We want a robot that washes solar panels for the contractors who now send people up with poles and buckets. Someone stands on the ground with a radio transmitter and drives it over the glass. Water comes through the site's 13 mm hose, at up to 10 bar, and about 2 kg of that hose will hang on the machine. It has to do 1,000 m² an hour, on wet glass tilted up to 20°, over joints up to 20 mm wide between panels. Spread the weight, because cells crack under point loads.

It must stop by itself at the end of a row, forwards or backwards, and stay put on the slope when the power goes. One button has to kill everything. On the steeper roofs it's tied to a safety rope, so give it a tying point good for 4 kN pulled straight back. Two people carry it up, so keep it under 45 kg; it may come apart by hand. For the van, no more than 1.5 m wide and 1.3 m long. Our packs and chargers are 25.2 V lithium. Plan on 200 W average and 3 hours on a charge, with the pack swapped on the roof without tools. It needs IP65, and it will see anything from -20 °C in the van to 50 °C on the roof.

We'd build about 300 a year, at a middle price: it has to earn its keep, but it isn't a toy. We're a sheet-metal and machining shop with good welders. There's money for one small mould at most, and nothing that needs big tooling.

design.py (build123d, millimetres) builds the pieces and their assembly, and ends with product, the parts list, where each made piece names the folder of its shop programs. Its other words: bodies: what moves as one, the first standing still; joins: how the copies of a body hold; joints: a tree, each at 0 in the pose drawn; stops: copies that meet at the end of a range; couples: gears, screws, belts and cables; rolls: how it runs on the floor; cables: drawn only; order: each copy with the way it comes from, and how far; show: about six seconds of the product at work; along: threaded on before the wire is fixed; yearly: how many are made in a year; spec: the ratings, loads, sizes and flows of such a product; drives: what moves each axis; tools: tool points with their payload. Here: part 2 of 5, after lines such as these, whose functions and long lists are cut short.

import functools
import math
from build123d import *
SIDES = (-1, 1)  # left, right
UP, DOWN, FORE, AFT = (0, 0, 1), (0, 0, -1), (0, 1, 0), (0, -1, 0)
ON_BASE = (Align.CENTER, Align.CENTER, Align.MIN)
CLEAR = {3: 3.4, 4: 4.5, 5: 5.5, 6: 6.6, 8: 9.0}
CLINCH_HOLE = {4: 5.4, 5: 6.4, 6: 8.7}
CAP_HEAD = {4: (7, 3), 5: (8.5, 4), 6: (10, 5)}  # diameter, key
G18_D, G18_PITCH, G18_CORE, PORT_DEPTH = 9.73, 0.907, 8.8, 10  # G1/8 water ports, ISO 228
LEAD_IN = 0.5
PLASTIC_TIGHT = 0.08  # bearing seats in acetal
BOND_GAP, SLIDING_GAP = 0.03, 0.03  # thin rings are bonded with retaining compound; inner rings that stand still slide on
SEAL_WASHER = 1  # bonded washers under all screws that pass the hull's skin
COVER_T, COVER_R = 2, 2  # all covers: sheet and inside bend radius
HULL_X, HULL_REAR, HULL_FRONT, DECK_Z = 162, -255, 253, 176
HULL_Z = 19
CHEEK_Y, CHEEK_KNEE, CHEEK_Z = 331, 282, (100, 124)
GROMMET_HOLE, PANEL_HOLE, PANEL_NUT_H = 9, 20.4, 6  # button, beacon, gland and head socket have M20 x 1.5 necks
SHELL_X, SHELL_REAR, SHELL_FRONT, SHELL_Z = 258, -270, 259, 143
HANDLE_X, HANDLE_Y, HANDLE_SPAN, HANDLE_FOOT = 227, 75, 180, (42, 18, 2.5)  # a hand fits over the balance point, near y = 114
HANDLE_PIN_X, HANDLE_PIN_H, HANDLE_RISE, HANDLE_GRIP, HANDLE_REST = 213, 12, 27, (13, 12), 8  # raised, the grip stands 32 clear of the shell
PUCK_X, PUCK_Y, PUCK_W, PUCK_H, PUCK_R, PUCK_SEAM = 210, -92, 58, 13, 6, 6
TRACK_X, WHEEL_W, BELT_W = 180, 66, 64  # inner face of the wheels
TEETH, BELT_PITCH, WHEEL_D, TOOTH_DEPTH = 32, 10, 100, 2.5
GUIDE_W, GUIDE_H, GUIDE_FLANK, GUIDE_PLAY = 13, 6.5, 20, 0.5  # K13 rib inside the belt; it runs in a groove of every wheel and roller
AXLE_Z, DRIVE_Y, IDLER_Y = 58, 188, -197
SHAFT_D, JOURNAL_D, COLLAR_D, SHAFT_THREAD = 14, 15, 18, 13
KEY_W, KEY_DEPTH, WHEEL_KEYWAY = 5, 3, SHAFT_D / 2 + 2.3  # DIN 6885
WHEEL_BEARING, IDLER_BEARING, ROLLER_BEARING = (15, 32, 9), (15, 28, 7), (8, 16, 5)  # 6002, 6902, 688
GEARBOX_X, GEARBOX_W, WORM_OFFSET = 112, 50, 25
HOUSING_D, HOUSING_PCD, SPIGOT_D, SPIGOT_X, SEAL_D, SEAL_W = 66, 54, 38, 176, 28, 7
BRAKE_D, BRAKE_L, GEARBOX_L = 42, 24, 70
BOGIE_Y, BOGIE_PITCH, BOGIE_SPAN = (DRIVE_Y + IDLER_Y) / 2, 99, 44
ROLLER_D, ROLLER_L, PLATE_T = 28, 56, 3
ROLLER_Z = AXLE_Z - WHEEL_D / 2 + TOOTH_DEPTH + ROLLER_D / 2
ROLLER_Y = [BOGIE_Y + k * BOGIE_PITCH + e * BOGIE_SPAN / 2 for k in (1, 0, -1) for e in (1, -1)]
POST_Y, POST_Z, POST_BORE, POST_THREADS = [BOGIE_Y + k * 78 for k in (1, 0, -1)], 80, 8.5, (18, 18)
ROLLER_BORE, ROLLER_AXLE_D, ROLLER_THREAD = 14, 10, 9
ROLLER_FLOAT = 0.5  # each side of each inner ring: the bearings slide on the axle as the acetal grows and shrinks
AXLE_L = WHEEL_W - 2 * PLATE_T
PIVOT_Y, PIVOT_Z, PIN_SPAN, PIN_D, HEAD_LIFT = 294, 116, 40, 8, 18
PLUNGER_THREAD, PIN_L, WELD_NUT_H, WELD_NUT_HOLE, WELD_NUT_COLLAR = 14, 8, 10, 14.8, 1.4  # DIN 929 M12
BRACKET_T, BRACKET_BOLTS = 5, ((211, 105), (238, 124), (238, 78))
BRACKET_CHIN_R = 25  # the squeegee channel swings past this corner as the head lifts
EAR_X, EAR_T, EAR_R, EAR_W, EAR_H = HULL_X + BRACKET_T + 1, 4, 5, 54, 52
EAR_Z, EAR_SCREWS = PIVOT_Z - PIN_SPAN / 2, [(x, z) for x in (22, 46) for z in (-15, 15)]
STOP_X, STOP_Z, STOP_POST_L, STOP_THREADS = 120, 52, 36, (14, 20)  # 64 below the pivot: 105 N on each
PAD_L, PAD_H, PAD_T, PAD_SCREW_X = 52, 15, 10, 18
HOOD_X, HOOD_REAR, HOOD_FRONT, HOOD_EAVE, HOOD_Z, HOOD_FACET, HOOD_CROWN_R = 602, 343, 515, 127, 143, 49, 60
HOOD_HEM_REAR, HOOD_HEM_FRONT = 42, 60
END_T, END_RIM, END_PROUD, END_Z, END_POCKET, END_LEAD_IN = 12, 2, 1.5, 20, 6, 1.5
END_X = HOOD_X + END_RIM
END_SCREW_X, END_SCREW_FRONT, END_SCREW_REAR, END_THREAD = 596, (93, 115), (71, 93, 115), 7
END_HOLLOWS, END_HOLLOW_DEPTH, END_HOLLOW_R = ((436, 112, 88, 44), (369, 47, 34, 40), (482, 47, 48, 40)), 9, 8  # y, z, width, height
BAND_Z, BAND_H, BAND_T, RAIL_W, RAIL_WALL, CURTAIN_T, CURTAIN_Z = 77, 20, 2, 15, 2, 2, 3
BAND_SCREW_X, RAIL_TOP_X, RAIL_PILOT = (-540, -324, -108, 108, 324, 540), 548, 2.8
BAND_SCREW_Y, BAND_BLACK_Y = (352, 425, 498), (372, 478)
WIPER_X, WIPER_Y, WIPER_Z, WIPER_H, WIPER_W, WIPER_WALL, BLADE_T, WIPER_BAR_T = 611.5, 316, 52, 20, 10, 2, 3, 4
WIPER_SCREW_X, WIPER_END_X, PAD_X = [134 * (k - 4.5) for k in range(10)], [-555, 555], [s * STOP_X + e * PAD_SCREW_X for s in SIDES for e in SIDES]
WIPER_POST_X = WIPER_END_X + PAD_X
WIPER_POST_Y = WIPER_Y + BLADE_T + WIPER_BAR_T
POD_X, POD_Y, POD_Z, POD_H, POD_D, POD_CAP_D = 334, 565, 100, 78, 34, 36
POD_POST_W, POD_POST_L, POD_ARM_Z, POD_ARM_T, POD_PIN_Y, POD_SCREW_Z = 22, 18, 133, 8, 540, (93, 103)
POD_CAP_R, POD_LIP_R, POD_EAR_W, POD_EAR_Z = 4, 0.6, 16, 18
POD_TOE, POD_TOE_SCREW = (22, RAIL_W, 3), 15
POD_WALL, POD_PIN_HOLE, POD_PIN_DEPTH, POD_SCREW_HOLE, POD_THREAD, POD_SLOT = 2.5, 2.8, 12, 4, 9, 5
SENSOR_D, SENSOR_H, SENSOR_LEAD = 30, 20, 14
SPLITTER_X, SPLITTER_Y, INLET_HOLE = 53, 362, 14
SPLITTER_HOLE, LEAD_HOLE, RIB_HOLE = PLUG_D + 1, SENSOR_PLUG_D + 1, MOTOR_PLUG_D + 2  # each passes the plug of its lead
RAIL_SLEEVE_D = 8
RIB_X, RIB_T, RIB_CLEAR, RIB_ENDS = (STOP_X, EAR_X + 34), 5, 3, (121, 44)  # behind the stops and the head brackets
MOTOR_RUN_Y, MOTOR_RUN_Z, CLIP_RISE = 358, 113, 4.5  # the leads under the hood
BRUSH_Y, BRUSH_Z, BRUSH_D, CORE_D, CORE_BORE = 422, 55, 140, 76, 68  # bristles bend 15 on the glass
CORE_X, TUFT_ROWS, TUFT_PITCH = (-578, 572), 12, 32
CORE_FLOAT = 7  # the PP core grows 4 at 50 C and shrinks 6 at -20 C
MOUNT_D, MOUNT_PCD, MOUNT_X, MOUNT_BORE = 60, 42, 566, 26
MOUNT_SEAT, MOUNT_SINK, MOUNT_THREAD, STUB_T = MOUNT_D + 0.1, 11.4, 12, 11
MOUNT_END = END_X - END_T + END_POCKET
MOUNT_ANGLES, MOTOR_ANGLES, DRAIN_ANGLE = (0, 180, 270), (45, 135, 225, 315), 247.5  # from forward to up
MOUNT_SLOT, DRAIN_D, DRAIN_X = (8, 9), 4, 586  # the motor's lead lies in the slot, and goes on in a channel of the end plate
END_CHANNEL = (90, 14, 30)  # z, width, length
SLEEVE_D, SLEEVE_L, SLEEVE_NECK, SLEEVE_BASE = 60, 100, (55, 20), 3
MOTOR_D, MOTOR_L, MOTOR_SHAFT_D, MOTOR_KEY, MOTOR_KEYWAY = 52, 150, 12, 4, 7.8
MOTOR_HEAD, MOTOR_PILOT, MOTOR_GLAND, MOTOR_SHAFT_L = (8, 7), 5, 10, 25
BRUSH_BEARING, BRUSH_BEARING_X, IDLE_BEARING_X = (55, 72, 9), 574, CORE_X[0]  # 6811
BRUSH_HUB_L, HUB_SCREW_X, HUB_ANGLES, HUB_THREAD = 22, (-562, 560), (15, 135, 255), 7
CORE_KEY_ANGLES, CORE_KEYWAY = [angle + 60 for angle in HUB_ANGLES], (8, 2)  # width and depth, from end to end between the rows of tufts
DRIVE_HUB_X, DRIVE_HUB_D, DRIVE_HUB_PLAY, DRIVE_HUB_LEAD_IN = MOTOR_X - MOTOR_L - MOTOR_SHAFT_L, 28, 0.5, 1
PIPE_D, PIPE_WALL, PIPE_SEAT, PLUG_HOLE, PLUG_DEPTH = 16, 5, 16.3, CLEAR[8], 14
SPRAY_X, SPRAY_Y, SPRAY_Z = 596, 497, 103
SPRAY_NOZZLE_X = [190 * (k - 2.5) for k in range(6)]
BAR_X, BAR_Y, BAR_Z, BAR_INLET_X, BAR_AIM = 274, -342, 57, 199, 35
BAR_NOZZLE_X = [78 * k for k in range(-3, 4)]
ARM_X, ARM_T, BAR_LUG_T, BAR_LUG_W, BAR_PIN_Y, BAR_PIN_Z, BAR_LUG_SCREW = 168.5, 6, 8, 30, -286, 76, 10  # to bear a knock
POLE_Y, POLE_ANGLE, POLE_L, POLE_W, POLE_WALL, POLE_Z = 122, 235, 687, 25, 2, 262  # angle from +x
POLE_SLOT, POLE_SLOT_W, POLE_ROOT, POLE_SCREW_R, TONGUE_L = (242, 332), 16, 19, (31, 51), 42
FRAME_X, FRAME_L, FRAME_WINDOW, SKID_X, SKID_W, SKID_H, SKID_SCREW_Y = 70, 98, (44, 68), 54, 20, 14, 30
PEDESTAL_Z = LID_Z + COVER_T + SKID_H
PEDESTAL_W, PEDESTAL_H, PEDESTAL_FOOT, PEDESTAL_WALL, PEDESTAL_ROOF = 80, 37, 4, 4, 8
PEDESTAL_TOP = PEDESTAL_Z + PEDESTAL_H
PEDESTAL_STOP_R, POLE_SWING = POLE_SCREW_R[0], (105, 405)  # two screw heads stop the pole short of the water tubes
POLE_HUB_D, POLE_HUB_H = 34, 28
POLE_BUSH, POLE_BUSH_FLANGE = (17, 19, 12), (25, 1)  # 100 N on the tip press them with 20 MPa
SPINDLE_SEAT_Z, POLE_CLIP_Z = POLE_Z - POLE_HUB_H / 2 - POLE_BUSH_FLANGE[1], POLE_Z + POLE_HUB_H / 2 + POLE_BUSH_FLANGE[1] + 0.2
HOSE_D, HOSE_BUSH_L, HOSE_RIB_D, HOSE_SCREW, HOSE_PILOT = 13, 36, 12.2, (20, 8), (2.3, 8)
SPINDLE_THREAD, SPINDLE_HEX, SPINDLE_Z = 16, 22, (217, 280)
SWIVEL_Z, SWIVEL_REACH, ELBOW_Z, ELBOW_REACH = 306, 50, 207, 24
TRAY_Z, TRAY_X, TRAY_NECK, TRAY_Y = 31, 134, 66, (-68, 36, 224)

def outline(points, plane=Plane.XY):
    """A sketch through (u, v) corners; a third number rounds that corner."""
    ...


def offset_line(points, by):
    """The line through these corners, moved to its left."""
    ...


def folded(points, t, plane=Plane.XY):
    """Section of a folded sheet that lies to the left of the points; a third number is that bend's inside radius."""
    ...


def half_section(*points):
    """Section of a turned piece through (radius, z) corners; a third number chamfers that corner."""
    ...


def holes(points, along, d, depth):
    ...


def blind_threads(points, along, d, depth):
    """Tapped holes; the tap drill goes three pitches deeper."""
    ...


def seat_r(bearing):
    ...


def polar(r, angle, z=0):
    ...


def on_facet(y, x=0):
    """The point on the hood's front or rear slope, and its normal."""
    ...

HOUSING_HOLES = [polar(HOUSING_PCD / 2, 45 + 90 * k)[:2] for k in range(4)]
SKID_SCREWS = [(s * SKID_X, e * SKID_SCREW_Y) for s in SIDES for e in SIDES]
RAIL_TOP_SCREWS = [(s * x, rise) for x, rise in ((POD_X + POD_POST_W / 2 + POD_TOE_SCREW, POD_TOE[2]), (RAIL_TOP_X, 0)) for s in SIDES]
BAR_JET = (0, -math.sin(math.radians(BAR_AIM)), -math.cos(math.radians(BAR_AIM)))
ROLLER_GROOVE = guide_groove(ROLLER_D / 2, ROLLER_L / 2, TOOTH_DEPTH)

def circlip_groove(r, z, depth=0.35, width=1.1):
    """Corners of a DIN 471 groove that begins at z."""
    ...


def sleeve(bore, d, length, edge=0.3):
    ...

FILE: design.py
def make_track_plate():
    """Carries the three pairs of road rollers. Origin under its middle, on the glass."""
    foot, half = ROLLER_Z - 9, BOGIE_SPAN / 2 + 9
    right = [(half, foot, 6), (BOGIE_PITCH / 2, foot + 30, 8), (BOGIE_PITCH - half, foot, 6), (BOGIE_PITCH + half + 5, foot, 8), (POST_Y[0] - BOGIE_Y + 14, POST_Z + 14, 12)]
    with BuildPart() as plate:
        extrude(outline(right + [(-x, y, r) for x, y, r in right[::-1]]), PLATE_T)
        with BuildSketch():
            with Locations((-39, POST_Z - 9), (39, POST_Z - 9)):
                SlotOverall(46, 24)
        extrude(amount=PLATE_T, mode=Mode.SUBTRACT)
        holes([(y - BOGIE_Y, ROLLER_Z, 0) for y in ROLLER_Y], UP, CLEAR[5], PLATE_T)
        holes([(y - BOGIE_Y, POST_Z, 0) for y in POST_Y], UP, CLEAR[8], PLATE_T)
    return plate.part


def tapped_post(d, length, threads):
    """Drilled through, and tapped M8 from both ends."""
    with BuildPart() as post:
        revolve(half_section((3.4, 0), (d / 2, 0, LEAD_IN), (d / 2, length, LEAD_IN), (3.4, length)), Axis.Z)
        holes([(0, 0, 0)], UP, 8, threads[0])
        holes([(0, 0, length)], DOWN, 8, threads[1])
    return post.part


def make_track_post():
    return tapped_post(18, AXLE_L, POST_THREADS)


def make_track_spacer():
    return sleeve(POST_BORE, 24, TRACK_X - HULL_X, LEAD_IN)


def roller_section():
    seat, deep, r = (ROLLER_BEARING[1] - PLASTIC_TIGHT) / 2, ROLLER_BEARING[2], ROLLER_D / 2
    return [(seat, 0, 0.3), (r, 0, 1), (r, ROLLER_L, 1), (seat, ROLLER_L, 0.3), (seat, ROLLER_L - deep), (ROLLER_BORE / 2, ROLLER_L - deep), (ROLLER_BORE / 2, deep), (seat, deep)]


def make_road_roller():
    with BuildPart() as roller:
        revolve(half_section(*roller_section()), Axis.Z)
        revolve(half_section(*ROLLER_GROOVE), Axis.Z, mode=Mode.SUBTRACT)
    return roller.part


def make_roller_axle():
    r, journal, step = ROLLER_AXLE_D / 2, (ROLLER_BEARING[0] - SLIDING_GAP) / 2, (AXLE_L - ROLLER_L) / 2 + ROLLER_BEARING[2] + ROLLER_FLOAT
    with BuildPart() as axle:
        revolve(half_section((0, 0), (journal, 0, 0.3), (journal, step), (r, step), (r, AXLE_L - step), (journal, AXLE_L - step), (journal, AXLE_L, 0.3), (0, AXLE_L)), Axis.Z)
        blind_threads([(0, 0, 0)], UP, 5, ROLLER_THREAD)
        blind_threads([(0, 0, AXLE_L)], DOWN, 5, ROLLER_THREAD)
    return axle.part


# ---------------------------------------------------------------- head mount
def make_body_bracket():
    """Sketched in (y, z) of the robot. The upper plunger is the head's pivot; the lower one runs in the curved slot."""
    low, step = PIVOT_Z - PIN_SPAN - 12, SHELL_FRONT + 1
    with BuildPart() as plate:
        extrude(outline([(200, 92, 5), (222, 92, 5), (226, low, 5), (315, low, BRACKET_CHIN_R), (CHEEK_Y, 86, 8), (CHEEK_Y, 126, 8), (299, SHELL_Z, 12), (step, SHELL_Z, 1),
                         (step, 138, 2), (230, 138, 5), (222, 118, 5), (200, 118, 5)]), BRACKET_T)
        with BuildSketch():
            with BuildLine(mode=Mode.PRIVATE) as swing:
                CenterArc((PIVOT_Y, PIVOT_Z), PIN_SPAN, -94, HEAD_LIFT + 3.3)
            SlotArc(swing.line.edge(), PIN_D + 1)
        extrude(amount=BRACKET_T, mode=Mode.SUBTRACT)
        holes([(PIVOT_Y, PIVOT_Z, 0)], UP, PIN_D + 0.1, BRACKET_T)
        holes([(y, z, 0) for y, z in BRACKET_BOLTS], UP, CLEAR[6], BRACKET_T)
    return plate.part


def make_head_bracket():
    """Origin at the outside of its bend; it is the same both ways up."""
    pins, top = PIVOT_Y - HOOD_REAR, PIN_SPAN / 2 + 12
    with BuildPart() as ear:
        extrude(folded([(EAR_W, 0), (0, 0, EAR_R), (0, -20)], EAR_T), EAR_H / 2, both=True)
        extrude(outline([(-20, -EAR_H / 2), (-20, EAR_H / 2), (pins + 8, top, 10), (pins - 13, top, 11), (pins - 13, -top, 11), (pins + 8, -top, 10)], Plane.YZ), EAR_T)
        holes([(0, pins, e * PIN_SPAN / 2) for e in SIDES], (1, 0, 0), WELD_NUT_HOLE, EAR_T)
        holes([(0, -28, 0)], (1, 0, 0), 10, EAR_T)
        holes([(x, 0, z) for x, z in EAR_SCREWS], AFT, CLEAR[5], EAR_T)
    return ear.part


def make_stop_post():
    return tapped_post(20, STOP_POST_L, STOP_THREADS)


def make_stop_pad():
    """Flat bar in the squeegee's channel, over two of its posts. It stands proud of the lips, so the stop bolt's head stays outside them."""
    with BuildPart() as pad:
        with BuildSketch():
            Rectangle(PAD_L, PAD_H)
            with Locations((-PAD_SCREW_X, 0), (PAD_SCREW_X, 0)):
                Circle(CLEAR[4] / 2, mode=Mode.SUBTRACT)
        extrude(amount=PAD_T)
    return pad.part


# ---------------------------------------------------------------- hood
def hood_line(front_z, rear_z):
    return [(HOOD_FRONT, front_z), (HOOD_FRONT, HOOD_EAVE, COVER_R), (HOOD_FRONT - HOOD_FACET, HOOD_Z, HOOD_CROWN_R),
            (HOOD_REAR + HOOD_FACET, HOOD_Z, HOOD_CROWN_R), (HOOD_REAR, HOOD_EAVE, COVER_R), (HOOD_REAR, rear_z)]


def make_hood():
    front, rear = ([(s * END_SCREW_X, z) for s in SIDES for z in heights] for heights in (END_SCREW_FRONT, END_SCREW_REAR))
    with BuildPart() as hood:
        extrude(folded(hood_line(HOOD_HEM_FRONT, HOOD_HEM_REAR), COVER_T, Plane.YZ), HOOD_X, both=True)
        for d, spots in ((CLEAR[4], rear), (CLINCH_HOLE[5], [(s * (EAR_X + x), EAR_Z + z) for s in SIDES for x, z in EAR_SCREWS]),
                         (CLINCH_HOLE[4], [(x, WIPER_Z) for x in WIPER_POST_X])):
            holes([(x, HOOD_REAR, z) for x, z in spots], FORE, d, COVER_T)
        for d, spots in ((CLEAR[4], front + [(s * POD_X, z) for s in SIDES for z in POD_SCREW_Z]), (CLINCH_HOLE[4], [(x, BAND_Z) for x in BAND_SCREW_X]),
                         (LEAD_HOLE, [(s * POD_X, POD_Z + SENSOR_LEAD) for s in SIDES])):
            holes([(x, HOOD_FRONT, z) for x, z in spots], AFT, d, COVER_T)
        for d, (point, normal) in ((INLET_HOLE, on_facet(SPRAY_Y)), (SPLITTER_HOLE, on_facet(SPLITTER_Y, SPLITTER_X))):
            holes([point + normal], -normal, d, COVER_T + 2)
    return hood.part


def make_hood_rib():
    with BuildPart() as rib:
        inside = offset_line(hood_line(*RIB_ENDS), COVER_T)
        front, *bends, rear = inside
        corners = [front, *[(*p, r) for p, r in zip(bends, (COVER_R, HOOD_CROWN_R, HOOD_CROWN_R, COVER_R))], rear, (BRUSH_Y, RIB_ENDS[1]), (BRUSH_Y, RIB_ENDS[0])]
        extrude(outline(corners, Plane.YZ), RIB_T / 2, both=True)
        holes([(-RIB_T / 2, BRUSH_Y, BRUSH_Z)], (1, 0, 0), BRUSH_D + 2 * RIB_CLEAR, RIB_T)
        holes([(-RIB_T / 2, MOTOR_RUN_Y, MOTOR_RUN_Z)], (1, 0, 0), RIB_HOLE, RIB_T)
    return rib.part


def end_plate_outlines():
    """The rim that stands proud of the hood, and the spigot that fits inside it, in (y, z)."""
    line, inset = hood_line(END_Z, END_Z), COVER_T + 0.1
    rim = [(y, z + END_PROUD * (z > END_Z), r) for (y, z, *_), r in zip(line, (10, 4, 62, 62, 4, 10))]
    return rim, [(y, z + inset * (z == END_Z), r) for (y, z), r in zip(offset_line(line, inset), (8, 2, 60, 60, 2, 8))]


def make_right_end_plate():
    """x = 0 is its outer face."""
    rim, spigot = end_plate_outlines()
    left = (-1, 0, 0)
    with BuildPart() as plate:
        extrude(outline(rim, Plane.YZ), -END_RIM)
        extrude(outline(spigot, Plane.YZ), -END_T)
        chamfer(faces().sort_by(Axis.X)[0].edges(), END_LEAD_IN)
        with BuildSketch(Plane.YZ.offset(-END_T)):  # the brush's seat, open below so that the roller drops out
            with Locations((BRUSH_Y, BRUSH_Z / 2)):
                SlotCenterToCenter(BRUSH_Z, MOUNT_SEAT, rotation=90)
            with Locations((BRUSH_Y, END_CHANNEL[0])):
                SlotOverall(END_CHANNEL[2], END_CHANNEL[1], rotation=90)
        extrude(amount=END_POCKET, mode=Mode.SUBTRACT)
        with BuildSketch(Plane.YZ.offset(-END_T)):
            for y, z, wide, high in END_HOLLOWS:
                with Locations((y, z)):
                    RectangleRounded(wide, high, END_HOLLOW_R)
        extrude(amount=END_HOLLOW_DEPTH, mode=Mode.SUBTRACT)
        holes([(SPRAY_X - END_X, SPRAY_Y, SPRAY_Z)], left, PIPE_SEAT, END_T)
        holes([(0, SPRAY_Y, SPRAY_Z)], left, PLUG_HOLE, END_T)
        holes([(0, y, BAND_Z) for y in BAND_SCREW_Y + BAND_BLACK_Y], left, 4, END_T)
        with Locations(*[Plane((0, BRUSH_Y + u, BRUSH_Z + v), z_dir=(1, 0, 0)) for u, v, _ in (polar(MOUNT_PCD / 2, a) for a in MOUNT_ANGLES)]):
            CounterSinkHole(CLEAR[5] / 2, MOUNT_SINK / 2, END_T, 90)
        blind_threads([(END_SCREW_X - END_X, spigot[0][0], z) for z in END_SCREW_FRONT], AFT, 4, END_THREAD)
        blind_threads([(END_SCREW_X - END_X, spigot[-1][0], z) for z in END_SCREW_REAR], FORE, 4, END_THREAD)
    return plate.part


def make_left_end_plate():
    return mirror(make_right_end_plate(), Plane.YZ)


def make_front_rail():
    """Tube with mitred ends; y = 0 lies on the hood."""
    with BuildPart() as rail:
        extrude(outline([(-HOOD_X, 0), (HOOD_X, 0), (HOOD_X - RAIL_W, RAIL_W), (RAIL_W - HOOD_X, RAIL_W)]), BAND_H / 2, both=True)
        with Locations((0, RAIL_W / 2, 0)):
            Box(2 * HOOD_X, RAIL_W - 2 * RAIL_WALL, BAND_H - 2 * RAIL_WALL, mode=Mode.SUBTRACT)
        holes([(x, 0, 0) for x in BAND_SCREW_X], FORE, CLEAR[4], RAIL_WALL)
        holes([(x, RAIL_W, 0) for x in BAND_SCREW_X], AFT, RAIL_SLEEVE_D + 0.2, RAIL_WALL)
        holes([(x, RAIL_W / 2, BAND_H / 2) for x, _ in RAIL_TOP_SCREWS], DOWN, RAIL_PILOT, RAIL_WALL)
    return rail.part


def wrap(inside, t, low, high):
    """A strip round the hood's front and ends, at a distance from them."""
    x, y, r = END_X + inside + t, HOOD_FRONT + RAIL_W + inside + t, RAIL_W - 3 + inside
    with BuildPart() as strip:
        extrude(folded([(x, HOOD_REAR), (x, y, r), (-x, y, r), (-x, HOOD_REAR)], t, Plane.XY.offset(low)), high - low)
        holes([(u, y, BAND_Z) for u in BAND_SCREW_X], AFT, CLEAR[4], t)
        for side in SIDES:
            holes([(side * x, v, BAND_Z) for v in BAND_SCREW_Y + BAND_BLACK_Y], (-side, 0, 0), CLEAR[4], t)
    return strip.part


def make_splash_curtain():
    return wrap(0, CURTAIN_T, CURTAIN_Z, BAND_Z + BAND_H / 2)


def make_clamp_band():
    return wrap(CURTAIN_T, BAND_T, BAND_Z - BAND_H / 2, BAND_Z + BAND_H / 2)


def squeegee_section():
    h, t = WIPER_H / 2, WIPER_WALL
    return outline([(0, -h), (0, h), (-WIPER_W, h), (-WIPER_W, h - t), (-t, h - t), (-t, t - h), (-WIPER_W, t - h), (-WIPER_W, -h)], Plane.YZ)


def make_squeegee_channel():
    with BuildPart() as channel:
        extrude(squeegee_section(), WIPER_X, both=True)
        holes([(x, 0, 0) for x in WIPER_SCREW_X + WIPER_POST_X], AFT, CLEAR[4], WIPER_WALL)
    return channel.part


def make_squeegee_blade():
    """A flat strip, 2.5 wider than its room; drawn with its lip trailing on the glass."""
    knee, trail = 14, math.radians(40)
    edge = BLADE_T * math.sin(trail)
    with BuildPart() as blade:
        extrude(folded([(0, WIPER_H / 2), (0, knee - WIPER_Z, 12), ((edge - knee) * math.tan(trail), edge - WIPER_Z)], BLADE_T, Plane.YZ), WIPER_X, both=True)
        holes([(x, 0, 0) for x in WIPER_SCREW_X + WIPER_POST_X], FORE, CLEAR[4], BLADE_T)
    return blade.part


def make_squeegee_bar():
    with BuildPart() as bar:
        Box(2 * WIPER_X, WIPER_BAR_T, WIPER_H, align=(Align.CENTER, Align.MIN, Align.CENTER))
        holes([(x, 0, 0) for x in WIPER_SCREW_X], FORE, 4, WIPER_BAR_T)
        holes([(x, 0, 0) for x in WIPER_POST_X], FORE, CLEAR[4], WIPER_BAR_T)
    return bar.part


def make_squeegee_post():
    return sleeve(CLEAR[4], 14, HOOD_REAR - WIPER_POST_Y, LEAD_IN)


POD_EAR = HOOD_FRONT + POD_POST_L + 0.3 - POD_Y  # the face that bears on the bracket
POD_EAR_TOP, POD_PIN = POD_ARM_Z - POD_Z, POD_PIN_Y - POD_Y


def pod_cores():
    """The hollows of the pod and of its ear, and the slot for the sensor's lead, all open downward."""
    r, roof, boss = SENSOR_D / 2, POD_H - POD_WALL - 0.5, POD_EAR_TOP - POD_PIN_DEPTH - 1.5
    with BuildPart() as cores:
        revolve(outline([(0, 0), (r + 0.4, 0), (r + 0.05, SENSOR_H), (r - 1, roof, 1.5), (0, roof)], Plane.XZ), Axis.Z)
        with BuildSketch():
            with Locations((0, POD_EAR + POD_WALL - 0.4)):
                RectangleRounded(POD_EAR_W - 2 * POD_WALL + 0.8, 11.5, 1.2, align=(Align.CENTER, Align.MIN))
        extrude(amount=POD_EAR_TOP - POD_WALL, taper=0.7)
        with BuildSketch():
            with Locations((0, -POD_D / 2)):
                Rectangle(POD_SLOT + 0.4, 2 * POD_SLOT)
        extrude(amount=SENSOR_LEAD + POD_SLOT / 2, taper=0.7)
        with BuildSketch(Plane.XY.offset(boss)):
            with Locations((0, POD_PIN)):
                Circle(3.4)
                Rectangle(2, 8, align=(Align.CENTER, Align.MAX))
        extrude(amount=POD_EAR_TOP - boss, taper=-0.7, mode=Mode.SUBTRACT)
    return cores.part


def pod_pin():
    """The pilot hole of its screw, with draft."""
    with BuildPart() as pin:
        with Locations((0, POD_PIN, POD_EAR_TOP - POD_PIN_DEPTH)):
            Cone(POD_PIN_HOLE / 2 - 0.12, POD_PIN_HOLE / 2, POD_PIN_DEPTH, align=ON_BASE)
    return pin.part


def make_pod():
    """Holds an edge sensor that looks down. Origin at the middle of its mouth."""
    r, cap, dish = POD_D / 2, POD_CAP_D / 2, POD_H - 0.4
    with BuildPart() as pod:
        extrude(outline([(POD_EAR, POD_EAR_Z, 2), (POD_EAR, POD_EAR_TOP, 3.2), (4 - r, POD_EAR_TOP), (4 - r, POD_EAR_Z)], Plane.YZ), POD_EAR_W / 2, both=True, taper=0.7)
        revolve(outline([(0, 0), (r, 0, POD_LIP_R), (r, POD_H - 20), (cap, POD_H - 18), (cap, POD_H, POD_CAP_R), (12, POD_H), (11.6, dish), (10.4, dish), (10, POD_H),
                         (6, POD_H), (5.6, dish), (0, dish)], Plane.XZ), Axis.Z)
        add(pod_cores(), mode=Mode.SUBTRACT)
        add(pod_pin(), mode=Mode.SUBTRACT)
    return pod.part


POD_FOOT = BAND_Z + BAND_H / 2


def pod_bracket_outline():
    arm, top, tip = POD_ARM_Z - POD_FOOT, POD_ARM_Z + POD_ARM_T - POD_FOOT, POD_PIN_Y - HOOD_FRONT + 6
    return outline([(0, 0), (POD_POST_L, 0), (POD_POST_L, arm, 3.2), (tip, arm), (tip, top, 2), (0, top, 8)], Plane.YZ)


def make_pod_bracket():
    """Origin in the corner between hood and rail."""
    pin = (0, POD_PIN_Y - HOOD_FRONT, POD_ARM_Z + POD_ARM_T - POD_FOOT)
    with BuildPart() as bracket:
        extrude(pod_bracket_outline(), POD_POST_W / 2, both=True)
        holes([(0, 0, POD_Z + SENSOR_LEAD - POD_FOOT)], FORE, LEAD_HOLE, POD_POST_L)
        blind_threads([(0, 0, z - POD_FOOT) for z in POD_SCREW_Z], FORE, 4, POD_THREAD)
        holes([pin], DOWN, POD_SCREW_HOLE, POD_ARM_T)
    return bracket.part


def make_pod_foot():
    """Lies on the rail, outboard of the bracket. Origin where it meets the bracket."""
    length, half = POD_TOE[0], POD_TOE[1] / 2
    with BuildPart() as foot:
        extrude(outline([(0, -half), (length, -half, 3), (length, half, 3), (0, half)]), POD_TOE[2])
        holes([(POD_TOE_SCREW, 0, 0)], UP, POD_SCREW_HOLE, POD_TOE[2])
    return foot.part


# ---------------------------------------------------------------- brush drive: z along the roller
def hub_threads(z):
    for angle in HUB_ANGLES:
        blind_threads([polar(CORE_BORE / 2, angle, z)], polar(-1, angle), 4, HUB_THREAD)


HUB_R = CORE_BORE / 2 - 0.05


def make_idle_hub():
    seat, deep = seat_r(WHEEL_BEARING), WHEEL_BEARING[2]
    with BuildPart() as hub:
        revolve(half_section((seat, -2, LEAD_IN), (CORE_D / 2, -2, LEAD_IN), (CORE_D / 2, 0), (HUB_R, 0), (HUB_R, BRUSH_HUB_L, 1),
                             (22, BRUSH_HUB_L, LEAD_IN), (22, deep + 3), (seat - 2, deep + 3), (seat - 2, deep), (seat, deep)), Axis.Z)
        hub_threads(HUB_SCREW_X[0] - CORE_X[0])
    return hub.part


def drive_hub_outline():
    reach, wide = CORE_BORE / 2 + CORE_KEYWAY[1] - DRIVE_HUB_PLAY, CORE_KEYWAY[0] - 2 * DRIVE_HUB_PLAY
    with BuildSketch() as sketch:
        Circle(DRIVE_HUB_D / 2)
        with PolarLocations(0, len(CORE_KEY_ANGLES), CORE_KEY_ANGLES[0]):
            Rectangle(reach, wide, align=(Align.MIN, Align.CENTER))
        fillet(vertices().filter_by(lambda v: math.hypot(v.X, v.Y) < DRIVE_HUB_D and abs(v.Y) > 0.1), 6.5)
    return sketch.sketch


def make_drive_hub():
    """Keyed on the motor's shaft, flush with its end. Its three arms enter the core's keyways at the mouth, in sight,
    and slide in them with play all round, so that the roller runs on its two bearings alone."""
    with BuildPart() as hub:
        extrude(drive_hub_outline(), BRUSH_HUB_L)
        chamfer(faces().sort_by(Axis.Z)[0].edges(), DRIVE_HUB_LEAD_IN)
        with Locations((0, 0, BRUSH_HUB_L)):
            CounterSinkHole(MOTOR_SHAFT_D / 2, MOTOR_SHAFT_D / 2 + LEAD_IN, BRUSH_HUB_L, 90)
        Box(MOTOR_KEYWAY, MOTOR_KEY, BRUSH_HUB_L, align=(Align.MIN, Align.CENTER, Align.MIN), mode=Mode.SUBTRACT)
        holes([(0, 0, BRUSH_HUB_L / 2)], polar(1, HUB_ANGLES[1]), 5, DRIVE_HUB_D / 2)
    return hub.part


def make_bearing_hub():
    seat, floor, bore = seat_r(BRUSH_BEARING), BRUSH_BEARING_X - CORE_X[1], BRUSH_BEARING[0] / 2 + 1
    end = floor + BRUSH_BEARING[2]
    with BuildPart() as hub:
        revolve(half_section((bore, -BRUSH_HUB_L), (HUB_R, -BRUSH_HUB_L, 1), (HUB_R, 0), (seat + 4, 0), (seat + 4, end, LEAD_IN), (seat, end, LEAD_IN), (seat, floor),
                             (seat - 3, floor), (seat - 3, floor - 1), (bore, floor - 3)), Axis.Z)
        for angle in HUB_ANGLES:
            holes([polar(CORE_BORE / 2, angle, HUB_SCREW_X[1] - CORE_X[1])], polar(-1, angle), 4, HUB_THREAD)
    return hub.part


def make_motor_mount():
    seat, shoulder, end = (BRUSH_BEARING[0] - BOND_GAP) / 2, BRUSH_BEARING_X + BRUSH_BEARING[2] - MOUNT_X, MOUNT_END - MOUNT_X
    with BuildPart() as mount:
        revolve(half_section((MOUNT_BORE / 2, 0, LEAD_IN), (seat, 0, 1), (seat, shoulder), (MOUNT_D / 2, shoulder, LEAD_IN), (MOUNT_D / 2, end, LEAD_IN), (MOUNT_BORE / 2, end)), Axis.Z)
        with Locations(*[polar(MOUNT_PCD / 2, a, end) for a in MOTOR_ANGLES]):
            CounterBoreHole(CLEAR[4] / 2, MOTOR_HEAD[0] / 2, MOTOR_HEAD[1], end)
        blind_threads([polar(MOUNT_PCD / 2, a, end) for a in MOUNT_ANGLES], DOWN, 5, MOUNT_THREAD)
        with Locations((0, 0, end)):
            Box(MOUNT_SLOT[0], MOUNT_D, MOUNT_SLOT[1], align=(Align.CENTER, Align.MIN, Align.MAX), mode=Mode.SUBTRACT)
        holes([polar(MOUNT_D / 2, DRAIN_ANGLE, DRAIN_X - MOUNT_X)], polar(-1, DRAIN_ANGLE), DRAIN_D, MOUNT_D / 2)
    return mount.part


def make_motor_sleeve():
    """Leads the motor's heat to the mount, through thermal paste. z = 0 lies on the mount."""
    bore, neck, step = MOTOR_D / 2 + 0.05, SLEEVE_NECK[0] / 2, -SLEEVE_NECK[1]
    with BuildPart() as cup:
        revolve(half_section((MOUNT_BORE / 2, 0), (neck, 0, LEAD_IN), (neck, step), (SLEEVE_D / 2, step, 1), (SLEEVE_D / 2, -SLEEVE_L, 1), (bore, -SLEEVE_L, 1),
                             (bore, -SLEEVE_BASE), (MOUNT_BORE / 2, -SLEEVE_BASE)), Axis.Z)
        holes([polar(MOUNT_PCD / 2, a) for a in MOTOR_ANGLES], DOWN, CLEAR[4], SLEEVE_BASE)
    return cup.part

def make_brush_stub():
    journal, shoulder = (WHEEL_BEARING[0] - SLIDING_GAP) / 2, IDLE_BEARING_X + MOUNT_END - CORE_FLOAT
    clip = shoulder + WHEEL_BEARING[2] + 2 * CORE_FLOAT
    with BuildPart() as stub:
        revolve(half_section((0, 0), (MOUNT_D / 2, 0, LEAD_IN), (MOUNT_D / 2, STUB_T, LEAD_IN), (9.5, STUB_T), (9.5, shoulder), (journal, shoulder),
                             *circlip_groove(journal, clip, 0.34), (journal, clip + 4, LEAD_IN), (0, clip + 4)), Axis.Z)
        holes([polar(MOUNT_PCD / 2, a) for a in MOUNT_ANGLES], UP, 5, STUB_T)
    return stub.part


# ---------------------------------------------------------------- water pipes: along x, M8 plugs in their ends
def pipe(half, nozzles, jet, inlet):
    with BuildPart() as tube:
        with BuildSketch(Plane.YZ):
            Circle(PIPE_D / 2)
            Circle(PIPE_D / 2 - PIPE_WALL, mode=Mode.SUBTRACT)
        extrude(amount=half, both=True)
        for side in SIDES:
            holes([(side * half, 0, 0)], (-side, 0, 0), 8, PLUG_DEPTH)
            holes([(side * half, 0, 0)], (-side, 0, 0), 6.8, PLUG_DEPTH + 4)
        holes([(x, 0, 0) for x in nozzles], jet, 5, PIPE_D / 2)
        blind_threads([(inlet, 0, PIPE_D / 2)], DOWN, 6, PIPE_WALL + 2)
    return tube.part


def make_spray_pipe():
    return pipe(SPRAY_X, SPRAY_NOZZLE_X, DOWN, 0)


def make_rinse_bar():
    return pipe(BAR_X, BAR_NOZZLE_X, BAR_JET, BAR_INLET_X)


def make_bar_arm():
    """Sketched in (y, z) of the robot. Its straight heel bears on the shell, so that one plunger holds it."""
    heel = SHELL_REAR - 0.4
    with BuildPart() as arm:
        extrude(outline([(heel, BAR_PIN_Z - 12), (heel, BAR_PIN_Z + 12), (BAR_PIN_Y - 16, BAR_PIN_Z + 12, 10), (BAR_Y - 3, BAR_Z + 7), (BAR_Y + 3, BAR_Z - 7), (BAR_PIN_Y - 14, BAR_PIN_Z - 12, 10)]), ARM_T)
        holes([(BAR_Y, BAR_Z, 0)], UP, PIPE_D + 0.1, ARM_T)
        holes([(BAR_PIN_Y, BAR_PIN_Z, 0)], UP, PIN_D + 0.2, ARM_T)
    return arm.part


def make_bar_lug():
    """Origin at the plunger; +x toward the shell."""
    heel, h = SHELL_REAR - BAR_PIN_Y, BAR_LUG_W / 2
    with BuildPart() as lug:
        extrude(outline([(heel, -h), (heel, h), (-13, h, 6), (-13, -h, 6)]), BAR_LUG_T / 2, both=True)
        holes([(0, 0, -BAR_LUG_T / 2)], UP, 12, BAR_LUG_T)
        blind_threads([(heel, e * BAR_LUG_SCREW, 0) for e in SIDES], (-1, 0, 0), 4, 7)
    return lug.part


# ---------------------------------------------------------------- hose pole
def make_rail_plate():
    with BuildPart() as plate:
        with BuildSketch():
            RectangleRounded(2 * FRAME_X, FRAME_L, 2)
            RectangleRounded(*FRAME_WINDOW, 3, mode=Mode.SUBTRACT)
            with Locations(*SKID_SCREWS):
                Circle(CLEAR[5] / 2, mode=Mode.SUBTRACT)
        extrude(amount=COVER_T)
    return plate.part


def make_pedestal_rail():
    with BuildPart() as rail:
        Box(SKID_W, FRAME_L, SKID_H, align=ON_BASE)
        holes([(0, e * SKID_SCREW_Y, 0) for e in SIDES], UP, 5, SKID_H)
        holes([(0, 0, 0)], UP, 6, SKID_H)
    return rail.part


PEDESTAL_POCKET = (PEDESTAL_W - 2 * PEDESTAL_WALL, FRAME_L - 2 * PEDESTAL_WALL, 9)
PEDESTAL_NOTCH = (14, ELBOW_Z + 7 - PEDESTAL_Z)  # for the feed tube
STOP_LEAD = 2 * math.degrees(math.asin((CAP_HEAD[5][0] + CAP_HEAD[6][0]) / 4 / PEDESTAL_STOP_R))  # from the pole's screw to a stop, as their heads meet
PEDESTAL_STOPS = [polar(PEDESTAL_STOP_R, angle + e * STOP_LEAD, PEDESTAL_H) for angle, e in zip(POLE_SWING, SIDES)]


def make_pedestal():
    with BuildPart() as block:
        Box(2 * SKID_X + SKID_W, FRAME_L, PEDESTAL_FOOT, align=ON_BASE)
        Box(PEDESTAL_W, FRAME_L, PEDESTAL_H, align=ON_BASE)
        with BuildSketch():
            RectangleRounded(*PEDESTAL_POCKET)
        extrude(amount=PEDESTAL_H - PEDESTAL_ROOF, mode=Mode.SUBTRACT)
        with Locations((0, FRAME_L / 2, 0)):
            Box(PEDESTAL_NOTCH[0], 4 * PEDESTAL_WALL, PEDESTAL_NOTCH[1], align=ON_BASE, mode=Mode.SUBTRACT)
        holes([(0, 0, 0)], UP, SPINDLE_THREAD + 0.5, PEDESTAL_H)
        holes([(s * SKID_X, 0, 0) for s in SIDES], UP, CLEAR[6], PEDESTAL_FOOT)
        holes([(x, y, 0) for x, y in SKID_SCREWS], UP, CLEAR[5], PEDESTAL_FOOT)
        holes(PEDESTAL_STOPS, DOWN, 6, PEDESTAL_ROOF)
    return block.part


def make_spindle():
    """Hollow, from hexagon bar; z = 0 bears on the pedestal."""
    low, top, seat, clip = (z - PEDESTAL_TOP for z in (*SPINDLE_Z, SPINDLE_SEAT_Z, POLE_CLIP_Z))
    r, journal = SPINDLE_THREAD / 2, (POLE_BUSH[0] - SLIDING_GAP) / 2
    with BuildPart() as spindle:
        with BuildSketch():
            RegularPolygon(SPINDLE_HEX / 2, 6, major_radius=False)
        extrude(amount=seat)
        revolve(half_section((0, low), (r, low, 1), (r, 0), (journal, 0), *circlip_groove(journal, clip, 0.39), (journal, top, LEAD_IN), (0, top)), Axis.Z)
        holes([(0, 0, low)], UP, G18_CORE, top - low)
        holes([(0, 0, low)], UP, G18_D, PORT_DEPTH)
        holes([(0, 0, top)], DOWN, G18_D, PORT_DEPTH)
    return spindle.part


TONGUE_W = POLE_W - 2 * POLE_WALL - 0.3


def pole_hub_outline():
    with BuildSketch() as sketch:
        Circle(POLE_HUB_D / 2)
        Rectangle(POLE_ROOT + TONGUE_L, TONGUE_W, align=(Align.MIN, Align.CENTER))
        fillet(vertices().filter_by(lambda v: 0 < v.X < POLE_HUB_D / 2 and abs(v.Y) > 1), 6.5)
        fillet(vertices().group_by(Axis.X)[-1], 2)
    return sketch.sketch


def make_pole_hub():
    """Origin on the pole's centre line; its tongue goes into the tube."""
    h, bore = POLE_HUB_H / 2, POLE_BUSH[1] / 2
    with BuildPart() as hub:
        extrude(pole_hub_outline(), h, both=True)
        with Locations(*[(POLE_ROOT + TONGUE_L, 0, e * (TONGUE_W / 2 + 5)) for e in SIDES]):
            Box(2 * TONGUE_L, POLE_HUB_D, 10, mode=Mode.SUBTRACT)
        revolve(half_section((0, -h), (bore + LEAD_IN, -h), (bore, LEAD_IN - h), (bore, h - LEAD_IN), (bore + LEAD_IN, h), (0, h)), Axis.Z, mode=Mode.SUBTRACT)
        holes([(r, 0, -h) for r in POLE_SCREW_R], UP, 5, POLE_HUB_H)
    return hub.part


def make_pole():
    with BuildPart() as pole:
        with BuildSketch(Plane.YZ.offset(POLE_ROOT)):
            Rectangle(POLE_W, POLE_W)
            Rectangle(POLE_W - 2 * POLE_WALL, POLE_W - 2 * POLE_WALL, mode=Mode.SUBTRACT)
        extrude(amount=POLE_L - POLE_ROOT)
        with BuildSketch():
            with Locations((sum(POLE_SLOT) / 2, 0)):
                SlotOverall(POLE_SLOT[1] - POLE_SLOT[0], POLE_SLOT_W)
        extrude(amount=POLE_W, mode=Mode.SUBTRACT)
        holes([(r, 0, 0) for r in POLE_SCREW_R], DOWN, CLEAR[5], POLE_W)
        holes([(POLE_L - HOSE_SCREW[0], e * HOSE_SCREW[1], 0) for e in SIDES], DOWN, 3.2, POLE_W)
    return pole.part


def make_hose_bush():
    """Strain relief: the hose spreads its slit, and the pole shuts it as it is pushed in, so that the ribs bite. z = 0 is the pole's tip."""
    side, valley, rib = POLE_W - 2 * POLE_WALL - 0.2, HOSE_D / 2 + 0.1, HOSE_RIB_D / 2
    ribs = [corner for z in range(2 - HOSE_BUSH_L, -14, 4) for corner in ((valley, z), (rib, z), (rib, z + 1), (valley, z + 3))]
    with BuildPart() as bush:
        Box(side, side, HOSE_BUSH_L, align=(Align.CENTER, Align.CENTER, Align.MAX))
        chamfer(edges().filter_by(Axis.Z) + faces().sort_by(Axis.Z)[0].edges(), 1)
        revolve(half_section((0, -HOSE_BUSH_L), (valley, -HOSE_BUSH_L), *ribs, (valley, -13), (7.5, -6), (9.2, 0), (0, 0)), Axis.Z, mode=Mode.SUBTRACT)
        Box(1.5, side, HOSE_BUSH_L, align=(Align.CENTER, Align.MIN, Align.MAX), mode=Mode.SUBTRACT)
        holes([(e * HOSE_SCREW[1], -side / 2, -HOSE_SCREW[0]) for e in SIDES], FORE, *HOSE_PILOT)
    return bush.part


# ---------------------------------------------------------------- bought parts, to their outer sizes
def turned(*points):
    with BuildPart() as part:
        revolve(half_section(*points), Axis.Z)
    return part.part


def ring(bore, d, height, z=0):
    return turned((bore / 2, z), (d / 2, z), (d / 2, z + height), (bore / 2, z + height))


def hexagon(flats, z):
    with BuildSketch(Plane.XY.offset(z)) as sketch:
        RegularPolygon(flats / 2, 6, major_radius=False)
    return sketch.sketch


BUTTON_HEAD = {3: (5.7, 1.65, 2), 4: (7.6, 2.2, 2.5), 5: (9.5, 2.75, 3), 6: (10.5, 3.3, 4), 8: (14, 4.4, 5)}  # diameter, height, key
NUTS = {"ISO4032 M3": (3, 5.5, 2.4), "ISO4032 M4": (4, 7, 3.2), "ISO4035 M8": (8, 13, 4), "ISO4035 M12x1.5": (12, 18, 6), "ISO4032 M16x1.5": (16, 24, 14.8)}
CLINCH_BODY, WASHERS = {4: (7.9, 2), 5: (8.7, 2)}, {4: (4.3, 9, 0.8), 6: (6.4, 12, 1.6)}


@functools.cache
def make_standard(code):
    """A screw, nut or washer by the name of its standard."""
    kind, size = code.split()
    d, length = [float(n) for n in (size.lstrip("M") + "x0").split("x")[:2]]
    r = d / 2
    if kind == "CLINCH":
        seat, (body, high) = CLINCH_HOLE[d] / 2, CLINCH_BODY[d]
        return turned((r, -0.9), (seat, -0.9), (seat, 0), (body / 2, 0), (body / 2, high), (r, high))
    if kind == "STANDOFF":
        return ring(d, 4.2, length)
    if kind == "ISO7089":
        return ring(*WASHERS[d])
    shank, key, top = [(0, -length), (r, -length, 0.1 * d), (r, 0)], None, 0
    with BuildPart() as part:
        if code in NUTS:
            extrude(hexagon(NUTS[code][1], 0), NUTS[code][2])
            holes([(0, 0, 0)], UP, d, NUTS[code][2])
        elif kind == "ISO7380":
            head, top, key = BUTTON_HEAD[d]
            revolve(outline([*[p[:2] for p in shank], (head / 2, 0), (head / 2, 0.15 * top), (0.4 * head, 0.7 * top, top), (0.65 * key, top), (0, top)], Plane.XZ), Axis.Z)
        elif kind == "ISO4762":
            (head, key), top = CAP_HEAD[d], d
            revolve(half_section(*shank, (head / 2, 0), (head / 2, d, 0.1 * d), (0, d)), Axis.Z)
        elif kind == "ISO10642":
            key = {3: 2, 5: 3}[d]
            revolve(half_section(*shank[:2], (r, -0.62 * d), (1.12 * d, 0), (0, 0)), Axis.Z)
        elif kind == "ISO4026":
            key = r
            revolve(half_section(*shank, (0, 0)), Axis.Z)
        elif kind == "ISO4017":
            revolve(half_section(*shank, (0, 0)), Axis.Z)
            extrude(hexagon(13, 0), 5.3)
        elif kind == "TAPPING":
            revolve(half_section((0, -length), (0.1 * d, -length), (r, 0.8 * d - length), (r, 0), (0.95 * d, 0), (0.95 * d, 0.83 * d, 0.32 * d), (0, 0.83 * d)), Axis.Z)
        if key:
            extrude(hexagon(key, top), -0.35 * d, mode=Mode.SUBTRACT)
    return part.part


def make_flange_screw():
    with BuildPart() as screw:
        add(make_standard("ISO7380 M4x10"))
        add(ring(5, 9.4, 0.8))
    return screw.part


def make_blind_nut():
    seat = CLINCH_HOLE[6] / 2
    return turned((3, -0.9), (seat, -0.9), (seat, 0), (5.5, 0), (5.5, 4), (4, 4), (4, 11.3, 1), (0, 11.3), (0, 7), (3, 7))


def make_blind_standoff():
    top = TRAY_Z - HULL_Z
    return turned((0, 0), (3.55, 0), (3.55, top), (2, top), (2, top - 7), (0, top - 7))


def make_seal_washer(d):
    return ring(d + 0.7, {5: 10, 6: 11, 8: 14}[d], SEAL_WASHER)


def make_panel_nut():
    with BuildPart() as nut:
        extrude(hexagon(27, 0), PANEL_NUT_H)
        holes([(0, 0, 0)], UP, 20, PANEL_NUT_H)
    return nut.part


def make_weld_nut():
    with BuildPart() as nut:
        extrude(hexagon(19, 0), WELD_NUT_H)
        Cylinder(WELD_NUT_HOLE / 2 - 0.05, WELD_NUT_COLLAR, align=(Align.CENTER, Align.CENTER, Align.MAX))
        holes([(0, 0, WELD_NUT_H)], DOWN, 12, WELD_NUT_H + WELD_NUT_COLLAR)
    return nut.part


def make_bearing_ring(size, inner):
    bore, d, width = size
    step = bore + 0.32 * (d - bore)
    fit, race = (bore / 2, step / 2) if inner else (d / 2, step / 2 + 0.05)
    return turned((fit, 0, 0.3), (race, 0), (race, width), (fit, width, 0.3))


def make_circlip(shaft, groove, lug=0):
    """lug: how far the two eyes stand out from the groove's floor."""
    with BuildPart() as clip:
        with BuildSketch():
            Circle(shaft / 2 + 2.2)
            if lug:
                with Locations(*[polar(groove / 2 + lug / 2 + 0.1, e * 16) for e in SIDES]):
                    Circle(lug / 2 - 0.1)
                    Circle(0.85, mode=Mode.SUBTRACT)
            Circle(groove / 2, mode=Mode.SUBTRACT)
            Rectangle(shaft, 2, align=(Align.MIN, Align.CENTER), mode=Mode.SUBTRACT)
        extrude(amount=1)
    return clip.part


def make_pole_bush():
    """z = 0 is the hub's face."""
    (bore, d, length), (flange, t) = POLE_BUSH, POLE_BUSH_FLANGE
    inner, outer = bore / 2 + 0.02, d / 2 + 0.02  # 0.04 tight in the hub
    return turned((inner, -t, 0.3), (flange / 2, -t), (flange / 2, 0), (outer, 0), (outer, length - t, 0.4), (inner, length - t))


def make_key(width, length):
    """Round-ended, along z; it stands out toward +x from the keyway's floor."""
    with BuildPart() as key:
        with BuildSketch(Plane.YZ):
            SlotOverall(length, width, rotation=90)
        extrude(amount=width)
    return key.part


def make_shaft_seal():
    """Its open side and main lip, at z = 0, face the water; grease lies between the two lips."""
    r, rim = COLLAR_D / 2, SEAL_D / 2
    return turned((r, 2), (r + 1.5, 1), (r + 2, SEAL_W - 1.5), (rim - 1.5, SEAL_W - 1.5), (rim - 1.5, 0), (rim, 0), (rim, SEAL_W), (r, SEAL_W), (r + 0.8, SEAL_W - 2))


def make_o_ring():
    with BuildPart() as o_ring:
        Torus(21.25, 0.75)
    return o_ring.part


TRACK_MOTOR_D, TRACK_MOTOR_END, TRACK_MOTOR_PLUG = 57, -143, (-126, 62)


def make_gearmotor():
    """Worm gearmotor; z along its hollow output, x forward, y up. It mounts by either face."""
    half = GEARBOX_L / 2
    with BuildPart() as case:
        extrude(outline([(-half, -33, 10), (half, -33, 10), (half, 50, 6), (-half, 50, 6)]), GEARBOX_W / 2, both=True)
        Cylinder(seat_r(WHEEL_BEARING) - 0.02, GEARBOX_W + 4)
        with Locations(Plane((-half, WORM_OFFSET, 0), z_dir=(-1, 0, 0))):
            Cylinder(22, 8, align=ON_BASE)
        with Locations(Plane((-41, WORM_OFFSET, 0), z_dir=(-1, 0, 0))):
            Cylinder(TRACK_MOTOR_D / 2, -41 - TRACK_MOTOR_END, align=ON_BASE)
        with Locations(Plane((TRACK_MOTOR_PLUG[0], WORM_OFFSET, 0), z_dir=FORE)):
            Cylinder(8, TRACK_MOTOR_PLUG[1] - WORM_OFFSET, align=ON_BASE)
        Cylinder(13.5, GEARBOX_W + 4, mode=Mode.SUBTRACT)
        for e in SIDES:
            holes([(x, y, e * GEARBOX_W / 2) for x, y in HOUSING_HOLES], (0, 0, -e), 5, 12)
    return case.part


def make_track_brake():
    """On the free end of the worm; z = 0 lies on the gearbox."""
    r = BRAKE_D / 2
    return turned((0, 0), (r - 2, 0), (r - 2, 5), (r, 5), (r, BRAKE_L, 2), (0, BRAKE_L))


def make_gearmotor_output():
    with BuildPart() as quill:
        Cylinder(13.4, GEARBOX_W - 2)
        Cylinder(SHAFT_D / 2, GEARBOX_W, mode=Mode.SUBTRACT)
        Box(WHEEL_KEYWAY, KEY_W, GEARBOX_W, align=(Align.MIN, Align.CENTER, Align.CENTER), mode=Mode.SUBTRACT)
    return quill.part


def guide_rib(span):
    r, base, tip = WHEEL_D / 2, GUIDE_W / 2, GUIDE_W / 2 - GUIDE_H * math.tan(math.radians(GUIDE_FLANK))
    section = outline([(r + 1, -base), (r, -base), (r - GUIDE_H, -tip), (r - GUIDE_H, tip), (r, base), (r + 1, base)], Plane.YZ.offset(-span / 2))
    with BuildPart() as half:
        extrude(section, span, dir=(1, 0, 0))
        revolve(section, Axis((-span / 2, 0, 0), UP), 180)
    with BuildPart() as rib:
        with PolarLocations(0, 2):
            add(half.part)
    return rib.part


def make_track():
    """Endless T10 belt with a guide rib. Its soft tread is grooved into blocks, and siped to cut the film of water."""
    span, r, step = DRIVE_Y - IDLER_Y, WHEEL_D / 2, 360 / TEETH
    run = [span / 2 - k * BELT_PITCH for k in range(1, math.ceil(span / BELT_PITCH))]
    teeth = [*[((span / 2, 0), step * k - 90) for k in range(TEETH // 2 + 1)], *[((x, 0), 90) for x in run],  # round the drive wheel, along the top
             *[((-span / 2, 0), step * (k + 0.5) + 90) for k in range(TEETH // 2)], *[((x, 0), -90) for x in run[::-1]]]  # round the idler, along the glass
    with BuildPart() as belt:
        with BuildSketch():
            SlotCenterToCenter(span, 2 * AXLE_Z)
            SlotCenterToCenter(span, WHEEL_D, mode=Mode.SUBTRACT)
            with Locations(*[Location(centre, angle) for centre, angle in teeth]):
                Polygon((r - TOOTH_DEPTH, -1.75), (r + 0.5, -2.8), (r + 0.5, 2.8), (r - TOOTH_DEPTH, 1.75), align=None)
            for groove, width in ((True, 3), (False, 0.8)):
                with Locations(*[Location(centre, angle) for k, (centre, angle) in enumerate(teeth) if (k % 3 == 1) == groove]):
                    with Locations((AXLE_Z, 0)):
                        Rectangle(6, width, mode=Mode.SUBTRACT)
        extrude(amount=BELT_W / 2, both=True)
        add(guide_rib(span))
    return belt.part


def make_plunger():
    """Ring-pull plunger; its thread begins at z = 0 and its pin points to -z."""
    with BuildPart() as plunger:
        revolve(half_section((0, -PIN_L), (PIN_D / 2, -PIN_L, LEAD_IN), (PIN_D / 2, 0), (6, 0), (6, 30, 1), (3.5, 30), (3.5, 41, 1), (0, 41)), Axis.Z)
        extrude(hexagon(14, PLUNGER_THREAD), 8)
        with Locations(Plane((0, 0, 49), z_dir=(1, 0, 0))):
            Torus(12, 1.4)
    return plunger.part


FORK_W, FORK_DEPTH, HANDLE_LEG_W = 7.4, 7, 16


def make_handle():
    """The bow of a folding handle, lying on its rest. Origin on its pins, +x outward."""
    (deep, thick), half, leg = HANDLE_GRIP, HANDLE_SPAN / 2, HANDLE_LEG_W / 2
    cos, sin, _ = polar(1, HANDLE_REST)
    lying = Plane((0, 0, 0), x_dir=FORE, z_dir=(sin, 0, cos))
    outer, inner = [(half + leg, 0), (half + leg, HANDLE_RISE + deep / 2, 20)], [(half - leg, HANDLE_RISE - deep / 2, 8), (half - leg, 0)]
    with BuildPart() as bow:
        extrude(outline(outer + [(-p[0], *p[1:]) for p in outer[::-1] + inner[::-1]] + inner, lying), thick / 2, both=True)
        fillet([edge for edge in edges() if (p := lying.to_local_coords(edge.position_at(0.5))).Y > 1 and abs(p.Z) > 1], 2.5)
        with BuildSketch(lying):  # hollows for the fingers
            with Locations((0, HANDLE_RISE - deep / 2 - 0.5)):
                with GridLocations(22, 0, 6, 1):
                    Ellipse(10.5, 2.2)
        extrude(amount=thick, both=True, mode=Mode.SUBTRACT)
        with Locations(*[Plane((0, e * half, 0), z_dir=FORE) for e in SIDES]):
            Cylinder(thick / 2 + 0.2, HANDLE_LEG_W + 0.4)
            Cylinder(2.05, HANDLE_LEG_W + 0.4, mode=Mode.SUBTRACT)
        with Locations(*[lying.location * Location((e * half, 0)) for e in SIDES]):
            Box(FORK_W, 2 * FORK_DEPTH, 2 * thick, mode=Mode.SUBTRACT)
    return bow.part


def make_handle_foot():
    """Origin on its pin, +x outward. The two flats of its lug stop the bow, lying and upright."""
    (length, wide, t), screw, reach = HANDLE_FOOT, HANDLE_X - HANDLE_PIN_X, HANDLE_GRIP[1] / 2
    cos, sin, _ = polar(1, HANDLE_REST)
    top, rest = t - HANDLE_PIN_H, [((sin * z - FORK_DEPTH) / cos, z) for z in (FORK_DEPTH, t - HANDLE_PIN_H)]
    with BuildPart() as foot:
        with BuildSketch(Plane.XY.offset(-HANDLE_PIN_H)):
            with Locations((screw + wide / 2 - length / 2, 0)):
                RectangleRounded(length, wide, 6)
            with Locations((screw, 0)):
                Circle(CLEAR[6] / 2, mode=Mode.SUBTRACT)
        extrude(amount=t)
        extrude(outline([(reach, top), (reach, FORK_DEPTH), (*rest[0], FORK_DEPTH + 1), rest[1]], Plane.XZ), FORK_W / 2 - 0.3, both=True)
        Cylinder(2, HANDLE_LEG_W + 1, rotation=(90, 0, 0))
    return foot.part


def make_antenna():
    with BuildPart() as puck:
        with BuildSketch():
            RectangleRounded(PUCK_W, PUCK_W, PUCK_R)
        extrude(amount=PUCK_H)
        fillet(faces().sort_by(Axis.Z)[-1].edges(), 1.5)
        with BuildSketch(Plane.XY.offset(PUCK_SEAM)):  # the seam between its base and its cap
            Rectangle(PUCK_W, PUCK_W)
            RectangleRounded(PUCK_W - 1.6, PUCK_W - 1.6, PUCK_R - 0.8, mode=Mode.SUBTRACT)
        extrude(amount=1, mode=Mode.SUBTRACT)
    return puck.part
